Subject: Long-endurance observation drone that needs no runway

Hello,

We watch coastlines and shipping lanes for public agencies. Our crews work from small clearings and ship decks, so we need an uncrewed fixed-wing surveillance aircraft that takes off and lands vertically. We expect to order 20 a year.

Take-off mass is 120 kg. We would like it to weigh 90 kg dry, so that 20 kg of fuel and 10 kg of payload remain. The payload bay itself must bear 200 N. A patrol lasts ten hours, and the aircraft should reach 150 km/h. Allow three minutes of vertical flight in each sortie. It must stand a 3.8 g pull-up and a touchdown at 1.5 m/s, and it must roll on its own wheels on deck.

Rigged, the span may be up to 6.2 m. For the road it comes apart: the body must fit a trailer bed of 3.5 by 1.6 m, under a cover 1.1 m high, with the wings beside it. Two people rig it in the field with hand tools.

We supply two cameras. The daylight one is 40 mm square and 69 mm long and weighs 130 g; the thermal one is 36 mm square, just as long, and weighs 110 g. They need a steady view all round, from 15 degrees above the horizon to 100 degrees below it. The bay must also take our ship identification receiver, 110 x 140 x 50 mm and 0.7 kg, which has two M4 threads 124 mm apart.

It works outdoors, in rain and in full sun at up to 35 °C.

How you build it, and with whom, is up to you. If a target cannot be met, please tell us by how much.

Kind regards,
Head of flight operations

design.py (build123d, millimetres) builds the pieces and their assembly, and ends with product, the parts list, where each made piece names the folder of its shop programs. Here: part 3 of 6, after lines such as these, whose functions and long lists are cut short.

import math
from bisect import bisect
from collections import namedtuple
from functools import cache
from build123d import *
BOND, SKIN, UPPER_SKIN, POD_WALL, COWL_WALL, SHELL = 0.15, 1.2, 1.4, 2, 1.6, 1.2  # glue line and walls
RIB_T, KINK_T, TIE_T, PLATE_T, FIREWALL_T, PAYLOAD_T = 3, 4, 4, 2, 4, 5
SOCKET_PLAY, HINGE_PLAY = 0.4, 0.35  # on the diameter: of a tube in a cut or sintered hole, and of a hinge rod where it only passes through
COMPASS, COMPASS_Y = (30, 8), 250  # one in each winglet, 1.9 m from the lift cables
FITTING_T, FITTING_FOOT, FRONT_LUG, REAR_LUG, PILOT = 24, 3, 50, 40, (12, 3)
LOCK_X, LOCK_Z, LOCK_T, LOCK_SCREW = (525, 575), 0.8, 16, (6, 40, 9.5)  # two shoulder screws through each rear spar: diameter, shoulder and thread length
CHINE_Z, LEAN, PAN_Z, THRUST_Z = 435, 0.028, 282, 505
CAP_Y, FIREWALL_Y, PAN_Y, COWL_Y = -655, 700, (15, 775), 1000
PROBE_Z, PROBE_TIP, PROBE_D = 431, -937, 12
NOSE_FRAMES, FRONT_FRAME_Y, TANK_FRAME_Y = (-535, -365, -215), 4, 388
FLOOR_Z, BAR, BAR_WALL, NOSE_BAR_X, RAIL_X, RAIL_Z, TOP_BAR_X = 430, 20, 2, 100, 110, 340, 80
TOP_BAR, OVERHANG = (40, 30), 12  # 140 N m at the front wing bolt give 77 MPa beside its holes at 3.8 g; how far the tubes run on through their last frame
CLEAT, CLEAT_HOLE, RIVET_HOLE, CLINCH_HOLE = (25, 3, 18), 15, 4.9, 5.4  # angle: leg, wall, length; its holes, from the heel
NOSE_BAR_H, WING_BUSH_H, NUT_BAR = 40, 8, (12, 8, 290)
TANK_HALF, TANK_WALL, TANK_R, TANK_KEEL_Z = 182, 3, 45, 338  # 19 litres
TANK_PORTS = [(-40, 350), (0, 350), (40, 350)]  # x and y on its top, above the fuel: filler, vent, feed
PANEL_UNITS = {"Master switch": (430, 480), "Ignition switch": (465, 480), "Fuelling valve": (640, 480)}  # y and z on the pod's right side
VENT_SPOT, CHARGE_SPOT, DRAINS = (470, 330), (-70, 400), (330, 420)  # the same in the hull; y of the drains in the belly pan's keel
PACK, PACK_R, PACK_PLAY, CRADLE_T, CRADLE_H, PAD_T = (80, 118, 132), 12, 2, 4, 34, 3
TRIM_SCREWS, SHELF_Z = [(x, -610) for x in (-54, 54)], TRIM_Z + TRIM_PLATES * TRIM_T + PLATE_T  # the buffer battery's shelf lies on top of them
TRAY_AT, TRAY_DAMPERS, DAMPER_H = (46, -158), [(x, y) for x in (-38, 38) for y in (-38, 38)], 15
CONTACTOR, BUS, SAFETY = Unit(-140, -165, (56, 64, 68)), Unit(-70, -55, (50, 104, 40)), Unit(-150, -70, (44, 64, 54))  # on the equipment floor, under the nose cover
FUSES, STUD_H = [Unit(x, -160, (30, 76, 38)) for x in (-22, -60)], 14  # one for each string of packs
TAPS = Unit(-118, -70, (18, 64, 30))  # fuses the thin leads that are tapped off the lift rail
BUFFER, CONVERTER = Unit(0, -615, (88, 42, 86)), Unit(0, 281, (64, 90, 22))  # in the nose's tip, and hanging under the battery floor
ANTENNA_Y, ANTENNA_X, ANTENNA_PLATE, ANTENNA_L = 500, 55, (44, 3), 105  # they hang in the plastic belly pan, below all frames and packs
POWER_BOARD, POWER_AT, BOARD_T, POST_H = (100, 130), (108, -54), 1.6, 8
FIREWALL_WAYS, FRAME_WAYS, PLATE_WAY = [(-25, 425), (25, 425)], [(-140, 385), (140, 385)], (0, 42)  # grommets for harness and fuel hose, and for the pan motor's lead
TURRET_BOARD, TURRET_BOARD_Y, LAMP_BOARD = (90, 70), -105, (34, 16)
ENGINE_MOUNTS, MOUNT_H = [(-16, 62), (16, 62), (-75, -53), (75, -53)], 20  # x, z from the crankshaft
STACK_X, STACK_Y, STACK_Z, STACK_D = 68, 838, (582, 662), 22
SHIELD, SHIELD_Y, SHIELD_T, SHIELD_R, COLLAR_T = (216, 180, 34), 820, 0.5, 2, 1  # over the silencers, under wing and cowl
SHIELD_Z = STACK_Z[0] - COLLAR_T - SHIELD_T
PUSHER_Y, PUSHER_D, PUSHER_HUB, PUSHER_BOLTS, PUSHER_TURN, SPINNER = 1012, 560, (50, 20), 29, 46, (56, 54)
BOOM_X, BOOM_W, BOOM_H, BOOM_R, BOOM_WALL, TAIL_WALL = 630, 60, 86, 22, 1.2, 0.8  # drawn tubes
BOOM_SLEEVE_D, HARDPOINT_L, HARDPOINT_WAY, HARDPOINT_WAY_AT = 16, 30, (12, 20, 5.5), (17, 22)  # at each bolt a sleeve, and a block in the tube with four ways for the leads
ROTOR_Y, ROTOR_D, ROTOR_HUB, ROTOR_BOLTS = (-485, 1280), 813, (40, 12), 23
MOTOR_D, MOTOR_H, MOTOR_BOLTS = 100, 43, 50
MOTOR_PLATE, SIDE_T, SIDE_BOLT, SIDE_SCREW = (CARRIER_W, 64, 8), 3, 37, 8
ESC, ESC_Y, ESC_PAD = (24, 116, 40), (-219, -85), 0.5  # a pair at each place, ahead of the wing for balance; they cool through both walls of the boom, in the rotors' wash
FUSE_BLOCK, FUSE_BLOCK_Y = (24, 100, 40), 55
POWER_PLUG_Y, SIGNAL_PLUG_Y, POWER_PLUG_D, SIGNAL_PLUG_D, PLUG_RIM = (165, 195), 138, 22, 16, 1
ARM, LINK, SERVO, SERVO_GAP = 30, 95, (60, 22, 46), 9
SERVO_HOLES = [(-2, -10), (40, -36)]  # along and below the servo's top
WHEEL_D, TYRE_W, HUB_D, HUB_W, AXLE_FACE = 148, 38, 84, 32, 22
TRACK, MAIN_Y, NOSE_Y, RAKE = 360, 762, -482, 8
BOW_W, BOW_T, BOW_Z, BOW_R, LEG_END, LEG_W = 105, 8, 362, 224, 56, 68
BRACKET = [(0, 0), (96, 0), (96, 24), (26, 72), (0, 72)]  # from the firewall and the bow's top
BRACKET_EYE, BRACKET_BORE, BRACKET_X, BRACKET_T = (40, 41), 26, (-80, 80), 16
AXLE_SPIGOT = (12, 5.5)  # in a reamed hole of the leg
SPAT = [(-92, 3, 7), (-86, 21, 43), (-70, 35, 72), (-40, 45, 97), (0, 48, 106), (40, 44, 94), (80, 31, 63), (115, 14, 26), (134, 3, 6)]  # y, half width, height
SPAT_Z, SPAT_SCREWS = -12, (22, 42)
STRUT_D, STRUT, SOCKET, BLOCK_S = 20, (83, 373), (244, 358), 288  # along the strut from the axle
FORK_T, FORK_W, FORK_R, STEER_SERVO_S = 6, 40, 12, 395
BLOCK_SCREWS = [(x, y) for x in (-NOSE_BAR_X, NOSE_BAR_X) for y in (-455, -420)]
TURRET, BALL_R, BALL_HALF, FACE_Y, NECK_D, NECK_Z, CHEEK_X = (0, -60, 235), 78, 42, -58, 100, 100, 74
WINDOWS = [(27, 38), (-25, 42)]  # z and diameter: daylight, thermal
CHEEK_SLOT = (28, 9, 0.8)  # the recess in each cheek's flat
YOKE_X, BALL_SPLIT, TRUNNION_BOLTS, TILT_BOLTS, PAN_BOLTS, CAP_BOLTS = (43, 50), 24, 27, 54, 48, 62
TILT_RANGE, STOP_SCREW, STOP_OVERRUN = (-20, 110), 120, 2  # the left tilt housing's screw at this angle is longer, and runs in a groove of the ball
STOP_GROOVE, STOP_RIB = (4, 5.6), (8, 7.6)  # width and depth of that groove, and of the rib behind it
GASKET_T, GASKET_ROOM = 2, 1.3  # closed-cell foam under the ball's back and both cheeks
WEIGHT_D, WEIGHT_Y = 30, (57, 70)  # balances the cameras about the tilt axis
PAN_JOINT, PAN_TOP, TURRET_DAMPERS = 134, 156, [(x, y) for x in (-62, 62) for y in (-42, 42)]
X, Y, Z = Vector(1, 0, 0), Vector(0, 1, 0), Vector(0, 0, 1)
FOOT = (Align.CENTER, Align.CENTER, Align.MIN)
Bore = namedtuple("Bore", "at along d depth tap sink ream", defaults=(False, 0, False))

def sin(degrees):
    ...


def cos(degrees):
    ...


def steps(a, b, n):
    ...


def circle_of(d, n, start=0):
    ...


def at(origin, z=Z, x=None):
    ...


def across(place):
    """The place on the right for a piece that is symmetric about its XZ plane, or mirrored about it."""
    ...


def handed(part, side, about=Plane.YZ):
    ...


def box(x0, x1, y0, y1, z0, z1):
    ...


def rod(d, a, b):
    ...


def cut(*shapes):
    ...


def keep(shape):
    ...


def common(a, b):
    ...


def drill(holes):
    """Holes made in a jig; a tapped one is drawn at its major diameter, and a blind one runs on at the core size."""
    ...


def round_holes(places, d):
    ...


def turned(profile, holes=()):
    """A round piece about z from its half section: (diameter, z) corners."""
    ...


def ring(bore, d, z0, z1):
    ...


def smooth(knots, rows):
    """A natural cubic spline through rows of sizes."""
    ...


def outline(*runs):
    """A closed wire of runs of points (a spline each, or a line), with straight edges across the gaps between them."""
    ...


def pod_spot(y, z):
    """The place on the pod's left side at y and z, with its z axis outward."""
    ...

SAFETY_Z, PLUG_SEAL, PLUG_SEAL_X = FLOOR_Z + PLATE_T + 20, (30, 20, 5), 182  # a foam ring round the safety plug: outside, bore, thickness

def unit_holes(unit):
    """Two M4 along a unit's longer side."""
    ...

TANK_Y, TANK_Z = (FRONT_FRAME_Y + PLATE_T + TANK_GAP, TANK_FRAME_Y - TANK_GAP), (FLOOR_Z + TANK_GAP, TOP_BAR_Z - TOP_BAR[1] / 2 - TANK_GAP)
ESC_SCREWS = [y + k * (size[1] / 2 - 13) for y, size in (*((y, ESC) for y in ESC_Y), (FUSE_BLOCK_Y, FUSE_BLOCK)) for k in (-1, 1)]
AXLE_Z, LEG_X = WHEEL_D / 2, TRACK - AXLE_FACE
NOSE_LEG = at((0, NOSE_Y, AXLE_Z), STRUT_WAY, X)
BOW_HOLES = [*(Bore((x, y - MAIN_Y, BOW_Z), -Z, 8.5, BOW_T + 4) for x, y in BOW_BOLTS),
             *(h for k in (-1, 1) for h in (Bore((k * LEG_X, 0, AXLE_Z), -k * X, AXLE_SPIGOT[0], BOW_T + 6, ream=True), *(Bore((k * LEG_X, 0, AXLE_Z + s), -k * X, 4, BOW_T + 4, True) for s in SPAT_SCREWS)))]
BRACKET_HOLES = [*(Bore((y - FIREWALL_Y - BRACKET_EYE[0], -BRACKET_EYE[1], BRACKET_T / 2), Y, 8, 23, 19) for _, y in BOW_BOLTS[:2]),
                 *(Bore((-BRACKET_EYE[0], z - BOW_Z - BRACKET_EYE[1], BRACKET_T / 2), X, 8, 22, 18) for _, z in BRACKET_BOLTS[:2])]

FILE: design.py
FORK_HOLES = [Bore((-AXLE_FACE, 0, 0), -X, AXLE_SPIGOT[0], FORK_T + 6, ream=True), *(Bore((-AXLE_FACE, 0, s), -X, 4, FORK_T + 4, True) for s in SPAT_SCREWS)]
FORK_ENDS, BUSH_FLANGE, COLLAR_D, COLLAR_L, DRIVE_SLOT = (-16, 14), 1.5, 32, 12, (6, 8)
COLLAR_S = SOCKET[0] - BUSH_FLANGE - COLLAR_L
COLLAR_PIN = (4, 30)  # spring pin ISO 8752 through collar and strut, which carries the nose's weight
STRUT_HOLES = [Bore((0, STRUT_D / 2, COLLAR_S + COLLAR_L / 2), -Y, COLLAR_PIN[0], STRUT_D + 3)]
CLIP_S, JOURNAL_D = SOCKET[1] + BUSH_FLANGE + 0.1, STRUT_D - 0.05


def bow_width(x, z):
    """The legs taper from their shoulders to their ends."""
    return BOW_W + (LEG_W - BOW_W) * max(0, abs(x) - LEG_X + BOW_R + BOW_Z - z) / (BOW_R + BOW_Z - LEG_END)


def make_bow():
    """Both main legs, which are the springs."""
    with BuildPart() as bow:
        with BuildSketch(Plane.XZ):
            for inset, mode in ((0, Mode.ADD), (BOW_T, Mode.SUBTRACT)):
                with Locations((0, BOW_Z - 400)):
                    RectangleRounded(2 * (LEG_X - inset), 2 * (400 - inset), BOW_R - inset, mode=mode)
            with Locations((0, LEG_END - 400)):
                Rectangle(800, 800, mode=Mode.SUBTRACT)
        extrude(amount=BOW_W / 2, both=True)
        run = (BOW_R + BOW_Z - LEG_END) * cos(45)
        for k in (-1, 1):
            with BuildSketch(Plane((k * (LEG_X - BOW_R), 0, BOW_Z), (k, 0, -1), (1, 0, k))):
                for edge in (-1, 1):
                    Polygon(*[(0, edge * BOW_W / 2), (run, edge * LEG_W / 2), (run, edge * BOW_W), (0, edge * BOW_W)][::edge], align=None)
            extrude(amount=120, both=True, mode=Mode.SUBTRACT)
        drill(BOW_HOLES)
    return bow.part


def make_bow_bracket():
    """A solid gusset between the firewall and the bow, about its lightening hole."""
    with BuildPart() as bracket:
        with BuildSketch() as side:
            Polygon(*[(y - BRACKET_EYE[0], z - BRACKET_EYE[1]) for y, z in BRACKET], align=None)
            fillet(side.vertices(), 3)
            Circle(BRACKET_BORE / 2, mode=Mode.SUBTRACT)
        extrude(amount=BRACKET_T)
        chamfer([e for e in bracket.edges().filter_by(GeomType.CIRCLE) if abs(e.radius - BRACKET_BORE / 2) < 0.01], 0.5)
        drill(BRACKET_HOLES)
    return bracket.part


def make_nose_fork():
    with BuildPart() as fork:
        with BuildSketch(Plane.XZ):
            for inset, mode in ((0, Mode.ADD), (FORK_T, Mode.SUBTRACT)):
                with Locations((100 - AXLE_FACE - FORK_T, STRUT[0] - 100)):
                    RectangleRounded(200 - 2 * inset, 200 - 2 * inset, FORK_R + FORK_T - inset, mode=mode)
        extrude(amount=FORK_W / 2, both=True)
        keep(box(-50, FORK_ENDS[1], -50, 50, FORK_ENDS[0], 100))
        drill(FORK_HOLES)
    return fork.part


AXLE_FOOT, BUSH_FOOT, BUSH_TOP = -AXLE_FACE - AXLE_SPIGOT[1], BAR_WALL - TOP_BAR[1], WING_BUSH_H + FITTING_FOOT
PROFILES = {  # half sections of the turned pieces: outside from the foot up, then inside from the top down, as (diameter, z)
    "Wheel axle": ([(11, AXLE_FOOT), (AXLE_SPIGOT[0] - 0.03, AXLE_FOOT + 0.5), (AXLE_SPIGOT[0] - 0.03, -AXLE_FACE), (30, -AXLE_FACE), (30, -18), (16, -18), (16, -HUB_W / 2), (11.99, -HUB_W / 2), (11.99, 15.3), (11, 15.8)],
                   [(6, 15.8), (6, 2), (5, 2), (5, -8), (6, -8), (6, AXLE_FOOT)]),
    "Bearing spacer": ([(16, 0), (16, HUB_W - 16.3), (15.4, HUB_W - 16)], [(12.2, HUB_W - 16), (12.2, 0)]),
    "Wing bush": ([(12.8, BUSH_FOOT), (13.8, BUSH_FOOT + 0.5), (13.8, 0), (21, 0), (21, WING_BUSH_H), (16, WING_BUSH_H), (16, BUSH_TOP), (PILOT[0], BUSH_TOP), (PILOT[0], BUSH_TOP + PILOT[1] - 0.5), (PILOT[0] - 1, BUSH_TOP + PILOT[1])],
                  [(8.5, BUSH_TOP + PILOT[1]), (8.5, BUSH_FOOT)]),  # takes a wing bolt's squeeze through the longeron and the skin
    "Boom bolt sleeve": ([(PILOT[0] - 1, -FITTING_FOOT - PILOT[1]), (PILOT[0], 0.5 - FITTING_FOOT - PILOT[1]), (PILOT[0], -FITTING_FOOT), (24, -FITTING_FOOT), (24, 0), (BOOM_SLEEVE_D, 0), (BOOM_SLEEVE_D, BOOM_H - 0.5), (BOOM_SLEEVE_D - 1, BOOM_H)],
                         [(8.5, BOOM_H), (8.5, -FITTING_FOOT - PILOT[1])]),  # the same for a boom's bolt: its flange seats on the fitting, clear of the skin
    "Stack collar": ([(36, 0), (36, 21.7), (35.4, 22)], [(34, 22), (34, COLLAR_T), (18.4, COLLAR_T), (18.4, 0)]),  # a second wall where a stack passes the cowl
    "Axle washer": ([(16, 0), (16, 1.5), (15, 2)], [(6.4, 2), (6.4, 0)]),
    "Nose strut": ([(JOURNAL_D, STRUT[0]), (JOURNAL_D, CLIP_S), (19, CLIP_S), (19, CLIP_S + 1.3), (JOURNAL_D, CLIP_S + 1.3), (JOURNAL_D, STRUT[1] - 0.5), (19, STRUT[1])], [(14, STRUT[1]), (14, STRUT[0])]),
    "Strut socket": ([(32, SOCKET[0]), (34, SOCKET[0] + 1), (34, BLOCK_S), (30, BLOCK_S), (30, SOCKET[1] - 0.5), (29, SOCKET[1])], [(24, SOCKET[1]), (23, SOCKET[1] - 0.5), (23, SOCKET[0] + 0.5), (24, SOCKET[0])]),
    "Strut collar": ([(COLLAR_D - 2, 0), (COLLAR_D, 1), (COLLAR_D, COLLAR_L - 0.5), (COLLAR_D - 1, COLLAR_L)], [(21, COLLAR_L), (20.1, COLLAR_L - 0.45), (20.1, 0.45), (21, 0)]),
    "Exhaust stack": ([(STACK_D, STACK_Z[0]), (STACK_D, STACK_Z[1] - 0.5), (STACK_D - 1, STACK_Z[1])], [(17, STACK_Z[1]), (17, STACK_Z[0] + 16), (18, STACK_Z[0] + 16), (18, STACK_Z[0])]),
    "Pan shaft": ([(58, NECK_Z), (58, 103), (33, 103), (33, 107), (30.01, 107), (30.01, 119.5), (29, 120), (25.96, 120), (25.96, 131.5), (25.01, 132), (25.01, 143.1), (23.9, 143.1), (23.9, 144.4), (24.99, 144.4),
                   (24.99, 149.5), (24, 150)], [(14, 150), (14, 124), (8, 124), (8, NECK_Z)]),
    "Pan housing": ([(69, 106), (70, 106.5), (70, PAN_JOINT - 0.5), (69, PAN_JOINT)], [(51, PAN_JOINT), (50.05, PAN_JOINT - 0.5), (50.05, 120), (47.5, 120), (47.5, 115.5), (39, 115.5), (39, 114), (42.03, 114), (42.03, 106.5), (43, 106)]),
    "Pan cap": ([(49, 132.5), (50, 133), (50, PAN_JOINT), (70, PAN_JOINT), (70, PAN_TOP - 0.5), (69, PAN_TOP)], [(45, PAN_TOP), (44.05, PAN_TOP - 0.5), (44.05, 143.5), (38, 143.5), (37.03, 143), (37.03, 136), (34, 136), (34, 132.5)]),
    "Trunnion": ([(13, -3), (14, -2.5), (14, 0), (34, 0), (34, 3), (19.5, 3), (19.5, 6), (17.01, 6), (17.01, 11), (16.98, 11.5), (16.98, 24.5), (16, 25)], [(9, 25), (9, -3)]),
    "Tilt housing": ([(39, 5.5), (40, 6), (40, 8), (62, 8), (62, 11), (46, 11), (46, 24.5), (45, 25)], [(41, 25), (40.05, 24.5), (40.05, 16), (37.5, 16), (37.5, 12), (26.03, 12), (26.03, 6), (27, 5.5)]),
}
CAP_SCREWS, PLATE_SCREWS = circle_of(CAP_BOLTS, 4, 22.5), circle_of(CAP_BOLTS, 4, 67.5)
TURNED_HOLES = {
    "Nose strut": STRUT_HOLES,
    "Strut collar": [Bore((0, COLLAR_D / 2, COLLAR_L / 2), -Y, COLLAR_PIN[0], COLLAR_D + 3)],
    "Pan shaft": [Bore((x, y, 103), -Z, 3.4, 5) for x, y in circle_of(PAN_BOLTS, 4, 45)],
    "Pan housing": [*(Bore((x, y, PAN_JOINT), -Z, 3, 14, 10) for x, y in CAP_SCREWS), Bore((0, 35, 130.5), -Y, 4, 13)],
    "Pan cap": [*(Bore((x, y, PAN_TOP), -Z, 3.4, 24) for x, y in CAP_SCREWS), *(Bore((x, y, PAN_TOP), -Z, 3, 12, 8) for x, y in PLATE_SCREWS)],
    "Trunnion": [Bore((x, y, 3), -Z, 3.4, 5) for x, y in circle_of(TRUNNION_BOLTS, 3)],
    "Tilt housing": [Bore((x, y, 8), Z, 3.4, 5) for x, y in circle_of(TILT_BOLTS, 3)],
}


def make_turned(name):
    outside, inside = PROFILES[name]
    return turned(outside + inside, TURNED_HOLES.get(name, []))


def make_nose_strut():
    with BuildPart() as strut:
        add(make_turned("Nose strut"))
        cut(box(-15, 15, -DRIVE_SLOT[0] / 2, DRIVE_SLOT[0] / 2, STRUT[1] - DRIVE_SLOT[1], STRUT[1] + 1))  # for the servo's tongue
    return strut.part


STEER_SERVO = at((0, 0, STEER_SERVO_S), -Z, Y)
STEER_SCREWS = [(x, STEER_SERVO_S - z) for x, z in SERVO_HOLES]


def make_nose_gear_block():
    """Spans the nose longerons, holds the strut's socket, and carries the steering servo."""
    y0, y1, top, wall = BLOCK_SCREWS[0][1] - 12, BLOCK_SCREWS[1][1] + 12, FLOOR_Z - NOSE_BAR_H, SERVO[1] / 2
    with BuildPart() as block:
        with BuildSketch(Plane.XZ.offset(-y0)):
            half = [(60, top + 20), (NOSE_BAR_X - BAR / 2 - 1, top), (NOSE_BAR_X + BAR / 2, top), (NOSE_BAR_X + BAR / 2, top - 16), (60, top - 22)]
            Polygon(*[(-x, z) for x, z in half], *half[::-1], align=None)
            round_holes([(-50, top - 1), (50, top - 1)], 22)
        extrude(amount=y0 - y1)
        add([NOSE_LEG * rod(44, (0, 0, BLOCK_S), (0, 0, SOCKET[1] - 3)), NOSE_LEG * box(wall, wall + 6, -14, 50, SOCKET[1] - 40, STEER_SERVO_S + SERVO[2])])
        cut(NOSE_LEG * rod(30.1, (0, 0, 270), (0, 0, SOCKET[1])), NOSE_LEG * rod(36, (0, 0, SOCKET[1] - 3), (0, 0, STRUT[1] + 4)))
        cut(*(rod(6, (x, y, top + 1), (x, y, top - 11)) for x, y in BLOCK_SCREWS), *(NOSE_LEG * rod(3.4, (0, y, s), (30, y, s)) for y, s in STEER_SCREWS))
    return block.part


spat_row = smooth(range(len(SPAT)), SPAT)


def spat_body(inset=0):
    wires = []
    for k in steps(0.5 * bool(inset), len(SPAT) - 1 - 0.5 * bool(inset), 16):
        (y, half, high), ahead, behind = spat_row(k), spat_row(k - 0.01), spat_row(k + 0.01)
        half, high = (v - inset * min(math.hypot(1, (b - a) / (behind[0] - ahead[0])), 4) for v, a, b in zip((half, high), ahead[1:], behind[1:]))
        reach = lambda a: (abs(cos(a)) ** 2.4 + abs(sin(a)) ** 2.4) ** (-1 / 2.4)
        wires.append(outline([(half * reach(a) * cos(a), y, SPAT_Z - bool(inset) + (high + bool(inset)) * reach(a) * sin(a)) for a in steps(0, 180, 14)]))
    return Solid.make_loft(wires)


def make_spat(nose, side=1):
    """A wheel fairing, about the wheel's centre; two screws hold its boss against the leg."""
    leg, face, slot = Rot(-RAKE * nose, 0, 0), -AXLE_FACE - (FORK_T if nose else BOW_T), bow_width(LEG_X, AXLE_Z + 90) / 2 + 0.5
    with BuildPart() as spat:
        add(spat_body())
        with BuildPart(mode=Mode.SUBTRACT):
            add(spat_body(1.5))
            cut(leg * box(-60, face, -8, 8, SPAT_SCREWS[0] - 8, SPAT_SCREWS[1] + 8))
        cut(leg * rod(STRUT_D + 1, (0, 0, 70), (0, 0, 120)) if nose else box(face - 5, -AXLE_FACE + 0.5, -slot, slot, SPAT_SCREWS[1] + 9, 120))
        if not nose:
            cut(*(box(face - 0.6, -AXLE_FACE, *sorted((k * 9, k * slot)), SPAT_SCREWS[0], 120) for k in (-1, 1)))
        cut(rod(17, (-60, 0, 0), (-20, 0, 0)), *(leg * rod(d, (-60, 0, s), (x, 0, s)) for s in SPAT_SCREWS for d, x in ((4.5, -20), (8.4, face - 3))))
    return handed(spat.part, side)


def make_spinner():
    d, length = SPINNER
    with BuildPart() as spinner:
        for inset, mode in ((0, Mode.ADD), (2, Mode.SUBTRACT)):
            with BuildSketch(Plane.XZ):
                add(Face(outline([((d / 2 - inset) * cos(a) ** 1.2 + 0.01, (length - 3 * inset) * sin(a)) for a in steps(0, 80, 8)], [(0, (length - 3 * inset) * sin(80)), (0, 0)])))
            revolve(axis=Axis.Z, mode=mode)
        add(rod(14, (0, 0, 0), (0, 0, length - 5.5)))
        cut(rod(5.5, (0, 0, -1), (0, 0, 60)), rod(9, (0, 0, 30), (0, 0, 60)))
    return spinner.part


# ---------------------------------------------------------------- turret

TILT = at((BALL_HALF, 0, 0), X, Z)  # the left trunnion's seat
CHEEK_SCREWS, BALL_SCREWS, CAMERA_Y = circle_of(92, 3, 60), [(x, z) for x in (-33, 33) for z in (-50, 50)], 14
CAMERA_PLATE_SCREWS, CAMERA_SCREWS = [(-29, 30), (29, -30)], [(x, z) for z, _ in WINDOWS for x in (-12, 12)]
TURRET_POSTS = [(i * (TURRET_BOARD[0] / 2 - 5), k * (TURRET_BOARD[1] / 2 - 5)) for i in (-1, 1) for k in (-1, 1)]
YOKE_WAY = [(0, 0, 90), (38, 0, 86), (46.3, 0, 68), (46.5, 0, 52), (56, 0, 42)]


def ball(r):
    return Solid.make_sphere(r, Plane.YZ)


def both_seats(shape):
    return [TILT * shape, across(TILT) * shape]


def make_yoke():
    with BuildPart() as yoke:
        add(ball(BALL_R))
        keep(box(-YOKE_X[1], YOKE_X[1], -90, 90, -90, 90))
        add(rod(NECK_D - 0.4, (0, 0, 50), (0, 0, NECK_Z)))
        cut(common(ball(BALL_R + 1.5), box(-YOKE_X[0], YOKE_X[0], -90, 90, -90, 90)), rod(40.35, (-60, 0, 0), (60, 0, 0)))
        cut(rod(26, (0, 0, 83), (0, 0, NECK_Z + 1)), *(rod(4, (x, y, NECK_Z + 1), (x, y, NECK_Z - 7)) for x, y in circle_of(PAN_BOLTS, 4, 45)))
        cut(*(s for x, y in circle_of(TILT_BOLTS, 3) for s in both_seats(rod(4, (x, y, 0), (x, y, 9)))), *(s for x, y in CHEEK_SCREWS for s in both_seats(rod(2.3, (x, y, 0), (x, y, 9)))))
        for k in (-1, 1):  # cable ways down both arms
            way = [Vector(k * x, y, z) for x, y, z in YOKE_WAY]
            for a, b in zip(way, way[1:]):
                with BuildSketch(Plane(a - (b - a).normalized() * 1.6, Y, b - a)):
                    SlotOverall(10, 5)
                extrude(amount=(b - a).length + 3.2, mode=Mode.SUBTRACT)
    return yoke.part


def make_cheek():
    x0 = YOKE_X[1] - BALL_HALF
    body = lambda inset: common(Solid.make_sphere(BALL_R - inset, Plane((0, 0, -BALL_HALF))), box(-90, 90, -90, 90, x0 - inset, CHEEK_X - BALL_HALF - inset))
    with BuildPart() as cheek:
        add(body(0))
        with BuildPart(mode=Mode.SUBTRACT):
            add(body(2))
            cut(*(rod(10, (x, y, x0), (x, y, 40)) for x, y in CHEEK_SCREWS))
        cut(ring(108, 130, x0 - 1, x0 + GASKET_ROOM))
        with BuildSketch(Plane.XY.offset(CHEEK_X - BALL_HALF)):
            SlotOverall(*CHEEK_SLOT[:2], rotation=90)
        extrude(amount=-CHEEK_SLOT[2], mode=Mode.SUBTRACT)
        cut(*(rod(d, (x, y, z), (x, y, 40)) for x, y in CHEEK_SCREWS for d, z in ((3.4, 0), (6.4, x0 + 3))))
    return cheek.part


def drum(inset=0):
    return common(ball(BALL_R - inset), box(inset - BALL_HALF, BALL_HALF - inset, FACE_Y + 2.5 * inset, 90, -90, 90))


def stop_arc(width, depth):
    """The stop screw's track in the ball's left side; its ends keep the ball from winding up the cameras' leads."""
    start, end = STOP_SCREW - TILT_RANGE[1] - STOP_OVERRUN, STOP_SCREW - TILT_RANGE[0] + STOP_OVERRUN
    with BuildPart() as arc:
        with BuildSketch():
            SlotArc(Edge.make_circle(TILT_BOLTS / 2, start_angle=start, end_angle=end), width)
        extrude(amount=-depth)
    return TILT * arc.part


def make_ball_front():
    with BuildPart() as front:
        add(drum())
        with BuildPart(mode=Mode.SUBTRACT):
            add(drum(2))
            cut(*both_seats(rod(38, (0, 0, -6), (0, 0, 1))), stop_arc(*STOP_RIB))
            cut(*(box(*sorted((x * 0.85, x * 1.5)), y - 12, y, z - 5, z + 5) for places, y in ((BALL_SCREWS, BALL_SPLIT), (CAMERA_PLATE_SCREWS, CAMERA_Y)) for x, z in places))
        cut(box(-90, 90, BALL_SPLIT, 90, -90, 90), rod(14.1, (-60, 0, 0), (60, 0, 0)), stop_arc(*STOP_GROOVE))
        cut(*(s for x, y in circle_of(TRUNNION_BOLTS, 3) for s in both_seats(rod(4, (x, y, 1), (x, y, -7)))))
        cut(*(rod(2.3, (x, y + 1, z), (x, y - 10, z)) for places, y in ((BALL_SCREWS, BALL_SPLIT), (CAMERA_PLATE_SCREWS, CAMERA_Y)) for x, z in places))
        cut(*(rod(d - less, (0, FACE_Y - 1, z), (0, FACE_Y + depth, z)) for z, d in WINDOWS for less, depth in ((0, 3), (7.8, 8))))
    return front.part


def make_ball_back():
    with BuildPart() as back:
        add(drum())
        with BuildPart(mode=Mode.SUBTRACT):
            add(drum(2))
            cut(*(rod(10, (x, BALL_SPLIT - 1, z), (x, 80, z)) for x, z in BALL_SCREWS), rod(WEIGHT_D + 5, (0, WEIGHT_Y[0] + 3, 0), (0, 80, 0)))
        cut(rod(WEIGHT_D + SOCKET_PLAY, (0, WEIGHT_Y[0], 0), (0, WEIGHT_Y[1], 0)))
        cut(box(-90, 90, 0, BALL_SPLIT + GASKET_ROOM, -90, 90).cut(*(rod(11, (x, -1, z), (x, 80, z)) for x, z in BALL_SCREWS)))
        cut(box(-90, 90, -90, BALL_SPLIT, -90, 90), *(rod(d, (x, y, z), (x, 80, z)) for x, z in BALL_SCREWS for d, y in ((3.4, 0), (6.4, BALL_SPLIT + 3))))
    return back.part


def make_gasket(off, half=BALL_R):
    """Under the rim of a shell that is cut off the ball at that distance from its centre; the screws' bosses limit its squeeze."""
    with BuildPart() as gasket:
        with BuildSketch():
            for inset, mode in ((0.1, Mode.ADD), (2.1, Mode.SUBTRACT)):
                with BuildSketch(mode=mode):
                    Circle(math.sqrt((BALL_R - inset) ** 2 - (off + GASKET_ROOM / 2) ** 2))
                    Rectangle(2 * (half - inset), 2 * BALL_R, mode=Mode.INTERSECT)
        extrude(amount=GASKET_T)
    return gasket.part


def make_pan_lid():
    """Closes the pan cap and holds the slip ring, which so comes off with the turret."""
    with BuildPart() as lid:
        with BuildSketch():
            Circle(21.9)
            round_holes([(0, 0)], 12.6)
            round_holes([(0, -16.5)], 4)
        extrude(amount=PLATE_T)
    return lid.part


def make_camera_plate():
    with BuildPart() as plate:
        with BuildSketch():
            RectangleRounded(44, 90, 6)
            with Locations(*[(x * 0.75, z) for x, z in CAMERA_PLATE_SCREWS]):
                SlotOverall(26, 11)
            round_holes(CAMERA_PLATE_SCREWS + CAMERA_SCREWS, 3.4)
            round_holes([(0, z) for z, _ in WINDOWS], 12)
        extrude(amount=PLATE_T)
    return plate.part


def make_turret_tray():
    y0, y1 = NOSE_FRAMES[2] + PLATE_T + 0.05 - TURRET[1], FRONT_FRAME_Y - 0.05 - TURRET[1]
    with BuildPart() as tray:
        with BuildSketch():
            with Locations((0, (y0 + y1) / 2)):
                RectangleRounded(170, y1 - y0, 3)
            round_holes([(0, 0)], 84)
            round_holes(TURRET_DAMPERS, 4.5)
            round_holes([(x, TURRET_BOARD_Y + y) for x, y in TURRET_POSTS], 4.2)  # M3 clinch standoffs
        extrude(amount=PLATE_T)
    return tray.part


def make_turret_plate():
    with BuildPart() as plate:
        with BuildSketch():
            RectangleRounded(144, 104, 10)
            round_holes(TURRET_DAMPERS, 4.5)
            round_holes(PLATE_SCREWS, 3.4)
            round_holes(CAP_SCREWS, 6.5)
            round_holes([(0, 0)], 42)
            round_holes([PLATE_WAY], 8)
        extrude(amount=PLATE_T)
    return plate.part


def make_board(size, posts):
    with BuildPart() as board:
        with BuildSketch():
            Rectangle(*size)
            round_holes(posts, 3.2)
        extrude(amount=BOARD_T)
    return board.part


# ---------------------------------------------------------------- bought units, by their outsides

ENGINE_PLATE_Y, CYLINDER_Y, FLANGE_Y = MOUNT_H, (128, 152), PUSHER_Y - FIREWALL_Y  # from the firewall

FLANGE_HOLES = [Bore((x, y, 0), -Z, 5, 15, True) for x, y in circle_of(PUSHER_BOLTS, 6)] + [Bore((0, 0, PUSHER_HUB[1] + SIDE_T - 0.5), -Z, 5, 14, True)]
MOTOR_HOLES = [Bore((x, y, 0), Z, 5, 8, True) for x, y in circle_of(MOTOR_BOLTS, 4, 45)]
BELL_HOLES = [Bore((x, y, MOTOR_H), -Z, 4, 8, True) for x, y in circle_of(ROTOR_BOLTS, 4)]
SERVO_BORES = [Bore((x, -SERVO[1] / 2, z), Y, 3, SERVO[1], True) for x, z in SERVO_HOLES]
ARM_HOLE = Bore((ARM, 0, 6), -Z, 3, 5, True)
ESC_HOLES, FUSE_BLOCK_HOLES = ([Bore((0, y - middle, 0), X, 3, 8, True) for y in screws] for middle, screws in ((ESC_Y[0], ESC_SCREWS[:2]), (FUSE_BLOCK_Y, ESC_SCREWS[-2:])))
CAMERA_HOLES = [Bore((x, 0, 0), Z, 3, 6, True) for x, _ in CAMERA_SCREWS[:2]]
STUDS = {CONTACTOR: 2, **dict.fromkeys(FUSES, 2), BUS: 4, BUFFER: 2, SAFETY: 2, TAPS: 3}


def make_engine():
    """Flat twin with starter-generator, cooling fan and shrouds, throttle body and two silencers, about the crankshaft at the firewall."""
    with BuildPart() as engine:
        with BuildSketch(Plane.XZ.offset(-ENGINE_PLATE_Y)) as plate:
            Polygon((-96, -65), (96, -65), (24, 75), (-24, 75), align=None)
            fillet(plate.vertices(), 10)
            round_holes(ENGINE_MOUNTS, 6.6)
        extrude(amount=-5)
        add([rod(80, (0, ENGINE_PLATE_Y + 4, 0), (0, 72, 0)), rod(76, (0, 70, 0), (0, 205, 0)), Solid.make_cone(36, 22, FLANGE_Y - 222, Plane((0, 204, 0), z_dir=Y))])
        add([rod(36, (0, 140, 0), (0, 140, -72)), rod(56, (0, 140, -70), (0, 140, -98))])  # throttle body and air filter
        add([rod(116, (0, 52, 0), (0, 88, 0)), *(box(*sorted((k * 40, k * 131)), 58, y + 24, -38.5, 38.5) for k, y in zip((-1, 1), CYLINDER_Y))])  # the fan blows through a shroud round each cylinder
        cut(rod(108, (0, 51, 0), (0, 84, 0)).cut(rod(80, (0, 50, 0), (0, 90, 0))), *(box(*sorted((k * 44, k * 130)), 59, y + 25, -37.5, 37.5) for k, y in zip((-1, 1), CYLINDER_Y)))
        for k, y in zip((-1, 1), CYLINDER_Y):
            add([rod(54, (0, y, 0), (k * 128, y, 0)), rod(18, (k * 127, y, 0), (k * 148, y, 0))])
            add([rod(72, (k * x, y, 0), (k * (x + 2.5), y, 0)) for x in range(50, 127, 8)])
            x, stack, top = k * STACK_X, STACK_Y - FIREWALL_Y, SHIELD_Z - THRUST_Z
            with BuildSketch(Plane.XZ.offset(-112)):
                with Locations((x, top - 21)):
                    SlotOverall(60, 28)
            extrude(amount=-84)
            add([rod(20, (x, y, 10), (x, y, top - 20)), rod(26, (x, stack, top - 16), (x, stack, top)), rod(18, (x, stack, top - 1), (x, stack, top + 12.5))])
            cut(rod(15, (x, stack, top - 20), (x, stack, top + 13)))
        cut(rod(20.06, (0, 200, 0), (0, FLANGE_Y, 0)))
    return engine.part


def make_crankshaft():
    top = PUSHER_HUB[1] + SIDE_T - 0.5
    return turned([(0, 201 - FLANGE_Y), (20, 201 - FLANGE_Y), (20, -17.8), (46, -17.8), (46, 0), (10, 0), (10, top), (0, top)], FLANGE_HOLES)


BLADE = [(0.036, 0.064, 0, 0.022), (0.08, 0.064, 1, 0.021), (0.135, 0.078, 6, 0.019), (0.21, 0.135, 20, 0.018), (0.32, 0.176, 19, 0.016), (0.5, 0.162, 13, 0.013), (0.72, 0.123, 9.5, 0.01),
         (0.9, 0.081, 7.5, 0.007), (0.975, 0.05, 7, 0.0045), (1, 0.022, 7, 0.003)]  # radius, chord, pitch angle, thickness, as shares of the tip's radius


def make_propeller(d, hub, bolts, hand, pitch=1, stout=1):
    """Two blades along x; it pulls toward +z when it turns anticlockwise (hand = 1) or clockwise (-1)."""
    row, wires = smooth(range(len(BLADE)), BLADE), []
    for k in steps(0, len(BLADE) - 1, 18):
        r, chord, twist, thick = row(k)
        plane = Plane((r * d / 2, 0, 0), (0, hand * cos(twist * pitch), sin(twist * pitch)), X)
        run = lambda way: [plane.from_local_coords((chord * d / 2 * (0.42 - t * t), way * (thick * d / 2 * 1.3 * stout * t * (1 - t * t) + 0.25 * t * t))) for t in steps(0, 1, 6)]
        wires.append(outline(run(1), run(-1)[::-1]))
    blade = Solid.make_loft(wires)
    with BuildPart() as propeller:
        Cylinder(hub[0] / 2, hub[1])
        add([blade, blade.rotate(Axis.Z, 180)])
        drill([Bore((x, y, hub[1] / 2), -Z, size, hub[1] + 1) for (x, y), size in [((0, 0), 10.05), *((p, bolts[2]) for p in circle_of(*bolts[:2]))]])
    return propeller.part


def make_motor_stator():
    return turned([(0, 0), (88, 0), (92, 2), (92, 8), (84, 8), (84, 34), (15.06, 34), (15.06, 10), (0, 10)], MOTOR_HOLES)


def make_motor_bell():
    with BuildPart() as bell:
        add(turned([(0, 10.5), (15, 10.5), (15, 34.2), (34, 34.2), (34, 38), (86, 38), (86, 9), (MOTOR_D, 9), (MOTOR_D, MOTOR_H - 3), (MOTOR_D - 6, MOTOR_H), (10, MOTOR_H), (10, MOTOR_H + 14), (0, MOTOR_H + 14)], BELL_HOLES))
        with Locations((0, 0, MOTOR_H)):  # cooling windows in the top and the rim
            with PolarLocations(32, 6):
                Cylinder(10, 12, mode=Mode.SUBTRACT)
        with Locations((0, 0, MOTOR_H - 9)):
            with PolarLocations(46, 10):
                Box(12, 16, 4, mode=Mode.SUBTRACT)
    return bell.part


def make_servo_case():
    length, thick, high = SERVO
    with BuildPart() as case:
        with BuildSketch():
            with Locations((length / 2 - 12, 0)):
                RectangleRounded(length, thick, 3)
        extrude(amount=-high)
        drill([Bore((0, 0, 0), -Z, 8.06, 8), *SERVO_BORES])
    return case.part


def make_servo_arm():
    with BuildPart() as arm:
        with BuildSketch(Plane.XY.offset(1)):
            with Locations((ARM / 2, 0)):
                SlotCenterToCenter(ARM, 10)
        extrude(amount=4)
        add([rod(8, (0, 0, -7.8), (0, 0, 3)), rod(6, (ARM, 0, 3), (ARM, 0, 6))])
        drill([ARM_HOLE])
    return arm.part


def make_servo_tongue():
    reach = STEER_SERVO_S - STRUT[1]
    with BuildPart() as tongue:
        add(turned([(0, -7.8), (8, -7.8), (8, 0.2), (18, 0.2), (18, reach), (13.7, reach), (13.7, reach + 11), (13, reach + 12), (0, reach + 12)]))
        add(box(0.03 - DRIVE_SLOT[0] / 2, DRIVE_SLOT[0] / 2 - 0.03, -8.4, 8.4, reach - 4, reach + DRIVE_SLOT[1] - 1))
    return tongue.part


def make_rod_end():
    """Female rod end M3: eye 12 x 4.5, ball 7.94, 21 from the ball to the end of the shank."""
    with BuildPart() as body:
        with Locations(Rot(90, 0, 0)):
            Cylinder(6, 4.5)
        fillet(body.edges().filter_by(GeomType.CIRCLE), 0.675)
        add(rod(6.5, (0, 0, -21), (0, 0, -4.985)))
        with BuildSketch(Plane.XY.offset(-21)):
            RegularPolygon(3.5, 6, major_radius=False)
        extrude(amount=3)
        cut(rod(3, (0, 0, -22), (0, 0, -11)), *(rod(9.158, (0, k * 2.025, 0), (0, k * 2.475, 0)) for k in (-1, 1)))
        Sphere(4, mode=Mode.SUBTRACT)
    return body.part


def make_rod_end_ball():
    with BuildPart() as part:
        Sphere(3.97)
        Box(7.94, 6, 7.94, mode=Mode.INTERSECT)
        with Locations(Rot(90, 0, 0)):
            Cylinder(1.5, 6, mode=Mode.SUBTRACT)
    return part.part


def make_bush():
    """Flanged plain bush 20 x 23 x 16.5; the flange stands on z = 0."""
    with BuildPart() as bush:
        add(turned([(20, -15), (23 - 2.4 * math.tan(math.radians(30)), -15), (23, -13.8), (23, 0), (30, 0), (30, BUSH_FLANGE), (20.9, BUSH_FLANGE), (20, BUSH_FLANGE - 0.45)]))
        fillet(bush.edges().filter_by(GeomType.CIRCLE).group_by(Axis.Z)[-1].sort_by(SortBy.RADIUS)[-1], 0.3)
    return bush.part


def make_wheel_hub():
    w = HUB_W / 2
    seat = 27.98
    return turned([(seat, -w), (36, -w), (38, -5), (HUB_D - 12, -5), (HUB_D - 8, -w), (HUB_D, -w), (HUB_D, w), (HUB_D - 8, w), (HUB_D - 12, 5), (38, 5), (36, w), (seat, w), (seat, 8), (24, 8), (24, -8), (seat, -8)])


def make_tyre():
    with BuildPart() as tyre:
        with BuildSketch(Plane.XZ):
            with Locations(((WHEEL_D - TYRE_W) / 2, 0)):
                Circle(TYRE_W / 2)
        revolve(axis=Axis.Z)
        Cylinder(HUB_D / 2, TYRE_W, mode=Mode.SUBTRACT)
    return tyre.part


def make_bearing_ring(bore, d, width, outer):
    middle = bore + 0.32 * (d - bore)
    return ring(middle + 0.06, d, 0, width) if outer else ring(bore, middle, 0, width)


def make_stator(d, gap, ends):
    return turned([(gap, -ends), (d - 3.4, -ends), (d - 3.4, 0), (d, 0), (d, 8), (d - 3.4, 8), (d - 3.4, 8 + ends), (gap, 8 + ends)])


def unit_bores(unit):
    return [Bore((x - unit.x, y - unit.y, 0), Z, 4, 8, True) for x, y in unit_holes(unit)]


def stud(unit, k):
    return Vector(0, (k - (STUDS[unit] - 1) / 2) * unit.size[1] / (STUDS[unit] + 0.6), unit.size[2])

def make_unit(unit):
    """A cased unit with two M4 threads in its foot, and its terminals on top."""
    w, l, h = unit.size
    with BuildPart() as case:
        with BuildSketch():
            RectangleRounded(w, l, min(w, l) / 6)
        extrude(amount=h - STUD_H * (unit in STUDS))
        chamfer(case.edges().group_by(Axis.Z)[-1], 1.5)
        for k in range(STUDS.get(unit, 0)):
            add(rod(8, stud(unit, k) - Z * (STUD_H + 1), stud(unit, k)))
        if unit in (BUS, SAFETY, CONTACTOR):  # a barrier between the poles
            add(box(3 - w / 2, w / 2 - 3, -1, 1, h - STUD_H - 1, h))
        drill(unit_bores(unit) + [Bore((-w / 2, 0, SAFETY_Z - FLOOR_Z - PLATE_T), X, 20, 24)] * (unit is SAFETY))
    return case.part


SMALL_UNITS = {  # half sections, as (diameter, z)
    "Safety plug": [(0, -22), (20, -22), (20, 0), (23, 0), (23, 28), (14, 31), (14, 42), (34, 44), (34, 50), (31, 52), (0, 52)],  # with a knob for two fingers
    "Air data probe": [(0, 0), (PROBE_D, 0), (PROBE_D, 110), (9, 120), (9, -PROBE_TIP - 678), (4, -PROBE_TIP - 670), (0, -PROBE_TIP - 670)],
    "Pilot camera": [(0, -22), (14, -22), (14, 1), (11, 3), (0, 4)],
    "Gyro module": [(0, 0), (16, 0), (16, 3.5), (15, 4), (0, 4)],
    "Satellite antenna": [(0, 0), (50, 0), (50, 8), (40, 14), (0, 16)],
    "Belly antenna": [(0, -10), (19, -10), (19, 0), (28, 0), (28, 12), (14, 22), (14, ANTENNA_L - 3), (10, ANTENNA_L), (0, ANTENNA_L)],
    "Compass": [(0, 0), (COMPASS[0], 0), (COMPASS[0], COMPASS[1]), (0, COMPASS[1])],
    "Rivet nut": [(4, -7.5), (5.2, -7.5), (6, -7.1), (6, -2.6), (8.1, -2.2), (8.1, -BOOM_WALL), (6, -BOOM_WALL), (6, 0), (6.9, 0), (6.9, 0.5), (4.7, 0.5), (4.7, -3), (4, -3)],  # as set
    "Tank bushing": [(11.2, -6), (15.5, -6), (17.6, -4.5), (17.6, -TANK_WALL), (16, -TANK_WALL), (16, 0), (22, 0), (22, 3), (11.2, 3)],  # the fitting squeezes it by a sixth
    "Panel unit": [(0, -30), (17, -30), (17, -14), (19, -14), (19, 0), (22, 0), (22, 0.8), (19, 1.5), (0, 1.5)],
    "Slip ring body": [(0, 128), (12.5, 128), (12.5, PAN_TOP), (20, PAN_TOP), (20, PAN_TOP + 1.5), (0, PAN_TOP + 1.5)],
    "Slip ring rotor": [(0, 118), (7.9, 118), (7.9, 127.95), (0, 127.95)],
}


def make_tank_fitting(vent):
    """An upright stem with a barb that points aft; the vent's stem holds the roll-over valve's ball and float."""
    foot = [(4, -20), (10.5, -20)] if vent else [(4, -18), (6, -18), (7, -10), (10.5, -10)]
    with BuildPart() as fitting:
        add(turned([*foot, (10.5, -9), (12.8, -7), (12.8, -6.2), (12, -6.2), (12, 3), (18, 3), (18, 5), (12, 5), (12, 15), (0, 15), (0, 12.5), (4, 12.5)]))
        add(rod(7, (0, 3, 10), (0, 18, 10)))
        cut(rod(4, (0, 0, 10), (0, 19, 10)))
    return fitting.part


def make_lock_screw():
    """ISO 7379, shoulder 6."""
    d, shoulder, thread = LOCK_SCREW
    with BuildPart() as screw:
        add(turned([(0, -shoulder - thread), (4, -shoulder - thread), (5, 0.5 - shoulder - thread), (5, -shoulder), (d - 0.02, -shoulder), (d - 0.02, 0), (10, 0), (10, 4.1), (9.2, 4.5), (0, 4.5)]))
        with BuildSketch(Plane.XY.offset(4.5)):
            RegularPolygon(1.5, 6, major_radius=False)
        extrude(amount=-2.5, mode=Mode.SUBTRACT)
    return screw.part


def make_panel_nut():
    with BuildPart() as nut:
        with BuildSketch():
            RegularPolygon(11, 6, major_radius=False)
            Circle(9.5, mode=Mode.SUBTRACT)
        extrude(amount=-4)
    return nut.part


def make_pack():
    with BuildPart() as pack:
        Box(*PACK, align=FOOT)
        fillet(pack.edges().filter_by(Axis.Y), PACK_R)
    return pack.part


def make_boom_unit(size, holes):
    """A potted unit whose flat base is screwed to the boom's wall."""
    with BuildPart() as unit:
        Box(*size, align=(Align.MIN, Align.CENTER, Align.CENTER))
        chamfer(unit.edges().group_by(Axis.X)[-1], 2)
        drill(holes)
    return unit.part


def make_controller_pad():
    with BuildPart() as pad:
        Box(ESC_PAD, *ESC[1:], align=(Align.MAX, Align.CENTER, Align.CENTER))
        cut(*(rod(4, Vector(h.at) - X, Vector(h.at) + X) for h in ESC_HOLES))
    return pad.part


def make_camera(k):
    (z, d), w = WINDOWS[k], (40, 36)[k]
    with BuildPart() as camera:
        add([box(-w / 2, w / 2, -w / 2, w / 2, 0, 54), rod(d - 8, (0, 0, 53), (0, 0, CAMERA_Y - FACE_Y - 3.5))])
        drill(CAMERA_HOLES)
    return camera.part


def make_connector(d, plug, seat=0):
    """Half of a keyed blind-mate pair, with lead-ins and floating contacts; the halves meet at z = 0, the plug lies above.
    seat: where its flange begins; a socket without one hangs in the boom by its rim."""
    spigot, play, way, length = d - 8, 0 if plug else 0.8, Z if plug else -Z, d + 2
    with BuildPart() as half:
        add([rod(d - 0.1, way * 0, way * length), rod(d + 7, way * seat, way * (seat + 2))] if seat else [rod(d - 0.1, way * 0, way * PLUG_RIM), rod(d - 3, way * 0, way * length)])
        tip = [(spigot, 7.5 - d), (spigot - 3, 6 - d), (0, 6 - d), (0, 1), (spigot, 1)]
        mouth = [(spigot + play, -1), (spigot + play, 5 - d), (0, 5 - d), (0, 1), (spigot + play + 4, 1)]
        add([turned(tip if plug else mouth), box(0, spigot / 2 + 1 + play / 2, -1 - play / 2, 1 + play / 2, 9 - d - play, 1)], mode=Mode.ADD if plug else Mode.SUBTRACT)
    return half.part


def make_buffer(d, h, thread, depth):
    return turned([(thread, 0), (d, 0), (d, h), (thread, h), (thread, h - depth), (0, h - depth), (0, depth), (thread, depth)])


def make_grommet(hole, bore, t):
    """For a plate t thick, which lies from z = 0 up."""
    return turned([(bore, -1.2), (hole + 2, -1.2), (hole + 2, 0), (hole, 0), (hole, t), (hole + 2, t), (hole + 2, t + 1.2), (bore, t + 1.2)])


def make_turret_boot():
    """A soft membrane from the turret's tray to the pan cap, drawn as it sits: its bead, 66 when free, is stretched by 6 %. The pan motor's lead pierces it."""
    with BuildPart() as boot:
        add(turned([(69.5, -0.5), (75, -0.5), (75, 0.5), (83, 0.5), (83, -1.2), (88, -1.2), (88, 0), (84, 0), (84, PLATE_T), (88, PLATE_T), (88, PLATE_T + 1.2), (83, PLATE_T + 1.2), (83, 1.5), (75, 1.5), (75, PLATE_T + 0.5), (69.5, PLATE_T + 0.5)]))
        cut(rod(2.2, (0, 39, -2), (0, 39, 4)))
    return boot.part


def make_spring_pin():
    """ISO 8752, as it sits in its hole."""
    d, length = COLLAR_PIN
    with BuildPart() as pin:
        add(turned([(d - 1.6, -length), (d - 0.8, -length), (d, 0.75 - length), (d, -0.75), (d - 0.8, 0), (d - 1.6, 0)]))
        cut(box(-0.24, 0.24, -d, 0, -length - 1, 1))
    return pin.part


def make_blind_rivet(grip):
    """ISO 15977, 4.8 with a dome head, as set."""
    return turned([(0, -grip - 6.7), (4.4, -grip - 6.7), (4.4, -grip - 4.8), (5.2, -grip - 4.8), (7, -grip - 1.9), (6.4, -grip), (4.8, -grip), (4.8, 0), (10.1, 0), (10.1, 0.7), (6.5, 1.6), (3, 2), (3, 0.6), (0, 0.6)])


def make_circlip(groove, lug, width, gap):
    """DIN 471, 1.2 thick, as it sits in its groove."""
    inner, eye = groove / 2, gap / 2 + 2
    with BuildPart() as clip:
        with BuildSketch() as flat:
            with Locations((0, 0.2 * width)):
                Circle(inner + 0.8 * width)
            with Locations((-eye, -0.6 * inner), (eye, -0.6 * inner)):
                Rectangle(4, inner + lug, align=(Align.CENTER, Align.MAX))
            Circle(inner + lug, mode=Mode.INTERSECT)
            Circle(inner, mode=Mode.SUBTRACT)
            Rectangle(gap, inner + 2 * lug, align=(Align.CENTER, Align.MAX), mode=Mode.SUBTRACT)
            fillet(flat.vertices(), 0.15 * width)
            round_holes([(k * eye, -math.sqrt((inner + lug - 2) ** 2 - eye ** 2)) for k in (-1, 1)], 2)
        extrude(amount=1.2)
    return clip.part


# ---------------------------------------------------------------- standard fasteners

HEADS = {"ISO4762": {3: (5.5, 3), 4: (7, 4), 5: (8.5, 5), 6: (10, 6), 8: (13, 8)}, "ISO7380": {3: (5.7, 1.65), 4: (7.6, 2.2), 5: (9.5, 2.75), 6: (10.5, 3.3)}, "TAPPING": {2.9: (5.5, 2.4)}}
NUTS = {"ISO10511": {4: (7, 3.2, 5), 5: (8, 4.7, 6.2)}, "ISO4032": {3: (5.5, 2.4, 2.4)}}

KINDS = {"Cap screw": "ISO4762", "Button screw": "ISO7380", "Countersunk screw": "ISO10642", "Set screw": "ISO4026", "Tapping screw": "TAPPING", "Lock nut": "ISO10511", "Nut": "ISO4032",
         "Insert": "INSERT", "Clinch nut": "CLINCH", "Standoff": "STANDOFF", "Threaded rod": "ROD"}


def standard(name):
    kind, size = name.rsplit(" ", 1)
    return f"{KINDS[kind]} {size}"


def make_standard(name):
    kind, size = standard(name).split()
    d, length = (*map(float, size.lstrip("M").split("x")), 0)[:2]
    shank = [(0, -length), (0.6, -length), (d, 2.3 - length)] if kind == "TAPPING" else [(0, -length), (d * 0.78, -length), (d, 0.11 * d - length)]
    if kind in NUTS:
        flats, nut, high = NUTS[kind][d]
        with BuildPart() as part:
            with BuildSketch():
                RegularPolygon(flats / 2, 6, major_radius=False)
            extrude(amount=nut)
            Cylinder(flats * 0.46, high, align=FOOT)
            Cylinder(d / 2, 3 * high, mode=Mode.SUBTRACT)
        return part.part
    if kind in ("INSERT", "STANDOFF", "ROD", "CLINCH"):
        return {"INSERT": lambda: ring(d, d + 1, -length, 0), "STANDOFF": lambda: ring(d, 4.2, 0, length),
                "ROD": lambda: turned([(0, -length), (d, -length), (d, 0), (0, 0)]), "CLINCH": lambda: turned([(4, -0.9), (5.4, -0.9), (5.4, 0), (7.9, 0), (7.9, 2), (4, 2)])}[kind]()
    if kind in HEADS:
        head, high = HEADS[kind][d]
        crown = [(head, high * 0.9), (head * 0.9, high)] if kind == "ISO4762" else [(head, high * 0.2), (head * 0.82, high * 0.62), (head * 0.55, high)]
        profile = [*shank, (d, 0), (head, 0), *crown, (0, high)]
    else:
        high, profile = 0, [*shank, *([(d, -0.62 * d), (2.24 * d, 0)] if kind == "ISO10642" else [(d, 0)]), (0, 0)]
    with BuildPart() as screw:
        add(turned(profile))
        with BuildSketch(Plane.XY.offset(high)):
            RegularPolygon(d * (0.39 if kind == "ISO4762" else 0.26), 6, major_radius=False)
        extrude(amount=-0.4 * d, mode=Mode.SUBTRACT)
    return screw.part


# ---------------------------------------------------------------- the aircraft, in the order in which it goes together

PLACES, BODIES, JOINS, JOINTS, LOOPS, DRIVES = {}, {"airframe": []}, [], [], [], []
SIDES, HOME = {1: "left", -1: "right"}, Location()


def xyz(v):
    return [round(c, 6) for c in Vector(v)]


def sided(place, side):
    return place if side > 0 else across(place)


def way_of(place):
    return Plane(place).z_dir


def copy(name, place=HOME, body="airframe"):
    PLACES.setdefault(name, []).append(place)
    BODIES.setdefault(body, []).append(f"{name}-{len(PLACES[name])}")
    return BODIES[body][-1]


def join(how, base, *others):
    JOINS.extend([other, base, how] for other in others)


def put(copies, way=None, travel=40):
    return [{"put": [copies] if isinstance(copies, str) else list(copies), **({} if way is None else {"from": xyz(way), "travel": travel})}]


def aside(name, way, travel, *steps):
    """Built as a group of its own, and then put on."""
    return [{"group": name, "steps": sum(steps, [])}, *put(f"@{name}", way, travel)]


def fasten(name, places, body="airframe", into=None, sunk=0):
    """Screws (with threadlocker, unless they have a lock nut or cut their own thread), nuts or inserts, each along its own axis.
    into: the piece that they are pressed into; sunk: how deep they lie in a recess."""
    ways, length = {}, name.rpartition("x")[2]
    for place in places:
        ways.setdefault(tuple(xyz(way_of(place))), []).append(label := copy(name, place, body))
        join("press", into, *[label] * bool(into))  # knurled inserts are melted into the nylon, and clinch nuts rolled into the sheet
    return [step for way, labels in ways.items() for step in put(labels, way, float(length) + 4 + sunk if length[0].isdigit() else 12)]


def hinge(name, on, place, span=None, **more):
    JOINTS.append({"name": name, "type": "hinge", "on": on, "moves": name, "at": xyz(place.position), "axis": xyz(way_of(place)), **({"range": list(span)} if span else {}), **more})


def drive(joint, by, rated, peak, speed):
    DRIVES.append({"joint": joint, "by": list(by), "rated": rated, "peak": peak, "speed": speed, "brake": False})


def bearing(name, place, inner, outer, shaft, seat):
    """The two rings of a sealed bearing (2RS), on the bodies inner and outer; only the ring that turns is pressed.
    On a shaft, the outer ring slides to its place and is set in retaining compound; without one, the inner ring slides on and a screw clamps it."""
    rings = copy(f"{name} inner ring", place, inner), copy(f"{name} outer ring", place, outer)
    join("press", shaft, *rings[:bool(shaft)])
    join("glue" if shaft else "press", seat, rings[1])
    return rings


def upright(y, t):
    return at((0, y + t, 0), -Y, X)


def mounted(units, face, t):
    """Units, as (name, unit), on a plate whose upper face is face; they are screwed on from behind it."""
    copies = [copy(name, face * Pos(unit.x, unit.y)) for name, unit in units]
    return put(copies, way_of(face), 20) + fasten(f"Button screw M4x{2 * math.ceil(t / 2) + 6}", [face * at((x, y, -t), -Z) for _, unit in units for x, y in unit_holes(unit)])


def grommets(name, plate, face, places):
    """In a plate whose underside is face."""
    rings = [copy(name, face * Pos(p)) for p in places]
    join("snap", plate, *rings)
    return put(rings, way_of(face), 10)


def skin_seats(spots, side, depth=0):
    return [sided(pod_spot(*spot), side) * Pos(0, 0, -depth) for spot in spots]


def board_on(name, plate, face, posts):
    """Clinch standoffs in a plate whose underside is face; then the board and its screws."""
    standoffs = [copy("Standoff M3x8", face * Pos(x, y)) for x, y in posts]
    join("press", plate, *standoffs)
    return put(standoffs, -Z, 12), put(copy(name, face * Pos(0, 0, POST_H)), Z, 30) + fasten("Button screw M3x6", [face * Pos(x, y, POST_H + BOARD_T) for x, y in posts])


def on_dampers(places, face):
    """Four rubber dampers on a plate whose upper face is face; then the screws of what they carry."""
    below = put([copy("Damper", face * Pos(x, y)) for x, y in places], Z, 20) + fasten("Button screw M4x6", [face * at((x, y, -PLATE_T), -Z) for x, y in places])
    return below, fasten("Button screw M4x6", [face * Pos(x, y, DAMPER_H + PLATE_T) for x, y in places])


def cleats(name, corners, frame_t=0, behind=False):
    """corners: (tube, frame, the cleat's heel, out from the tube, out from the frame). Each is bonded, and riveted to its tube, and to its frame if it has one;
    behind: that rivet is set from the frame's other side."""
    steps = []
    for bar, frame, heel, out, off in corners:
        place = at(heel, out.cross(off), out)
        join("glue", label := copy(name, place), bar, *[frame] * bool(frame))
        steps += put(label, out + off, 20) + fasten("Blind rivet 4.8x10", [place * at((CLEAT[1], CLEAT_HOLE, 0), X)])
        seat = place * (at((CLEAT_HOLE, -frame_t, 0), -Y) if behind else at((CLEAT_HOLE, CLEAT[1], 0), Y))
        steps += fasten(f"Blind rivet 4.8x{frame_t + 8}", [seat]) if frame else fasten("Clinch nut M4", [seat], into=label)
    return steps


FLOOR, TURRET_AT, FIREWALL = Pos(0, 0, FLOOR_Z + PLATE_T), Pos(TURRET), upright(FIREWALL_Y - FIREWALL_T, 0)
AVIONICS, SHELF, UNDER_FLOOR = FLOOR * Pos(*TRAY_AT, DAMPER_H + PLATE_T), Pos(0, 0, SHELF_Z), Pos(0, 0, FLOOR_Z) * Rot(180, 0, 0)
TURRET_TRAY = TURRET_AT * Pos(0, 0, PAN_TOP - DAMPER_H - PLATE_T)
TURRET_BOARD_PLACE = TURRET_TRAY * Pos(0, TURRET_BOARD_Y) * Rot(0, 0, 180)
PORTS, PANEL_SEATS = [Pos(x, y, TANK_Z[1]) for x, y in TANK_PORTS], dict(zip([*PANEL_UNITS, "Charge socket"], skin_seats([*PANEL_UNITS.values(), CHARGE_SPOT], -1)))


def panel_unit(name, hollow=0.4):
    """hollow: how far the skin curves away under the nut's middle."""
    seat = PANEL_SEATS[name]
    return put(copy(name, seat), way_of(seat)) + put(copy("Panel nut", seat * Pos(0, 0, -POD_WALL - hollow)), -way_of(seat))


def hinge_bush(place, holder):
    """The rod is locked in its surface and turns in these bushes, with 0.04 of play: 0.1 degree at the horn."""
    join("glue", holder, label := copy("Hinge bush", place))
    return label
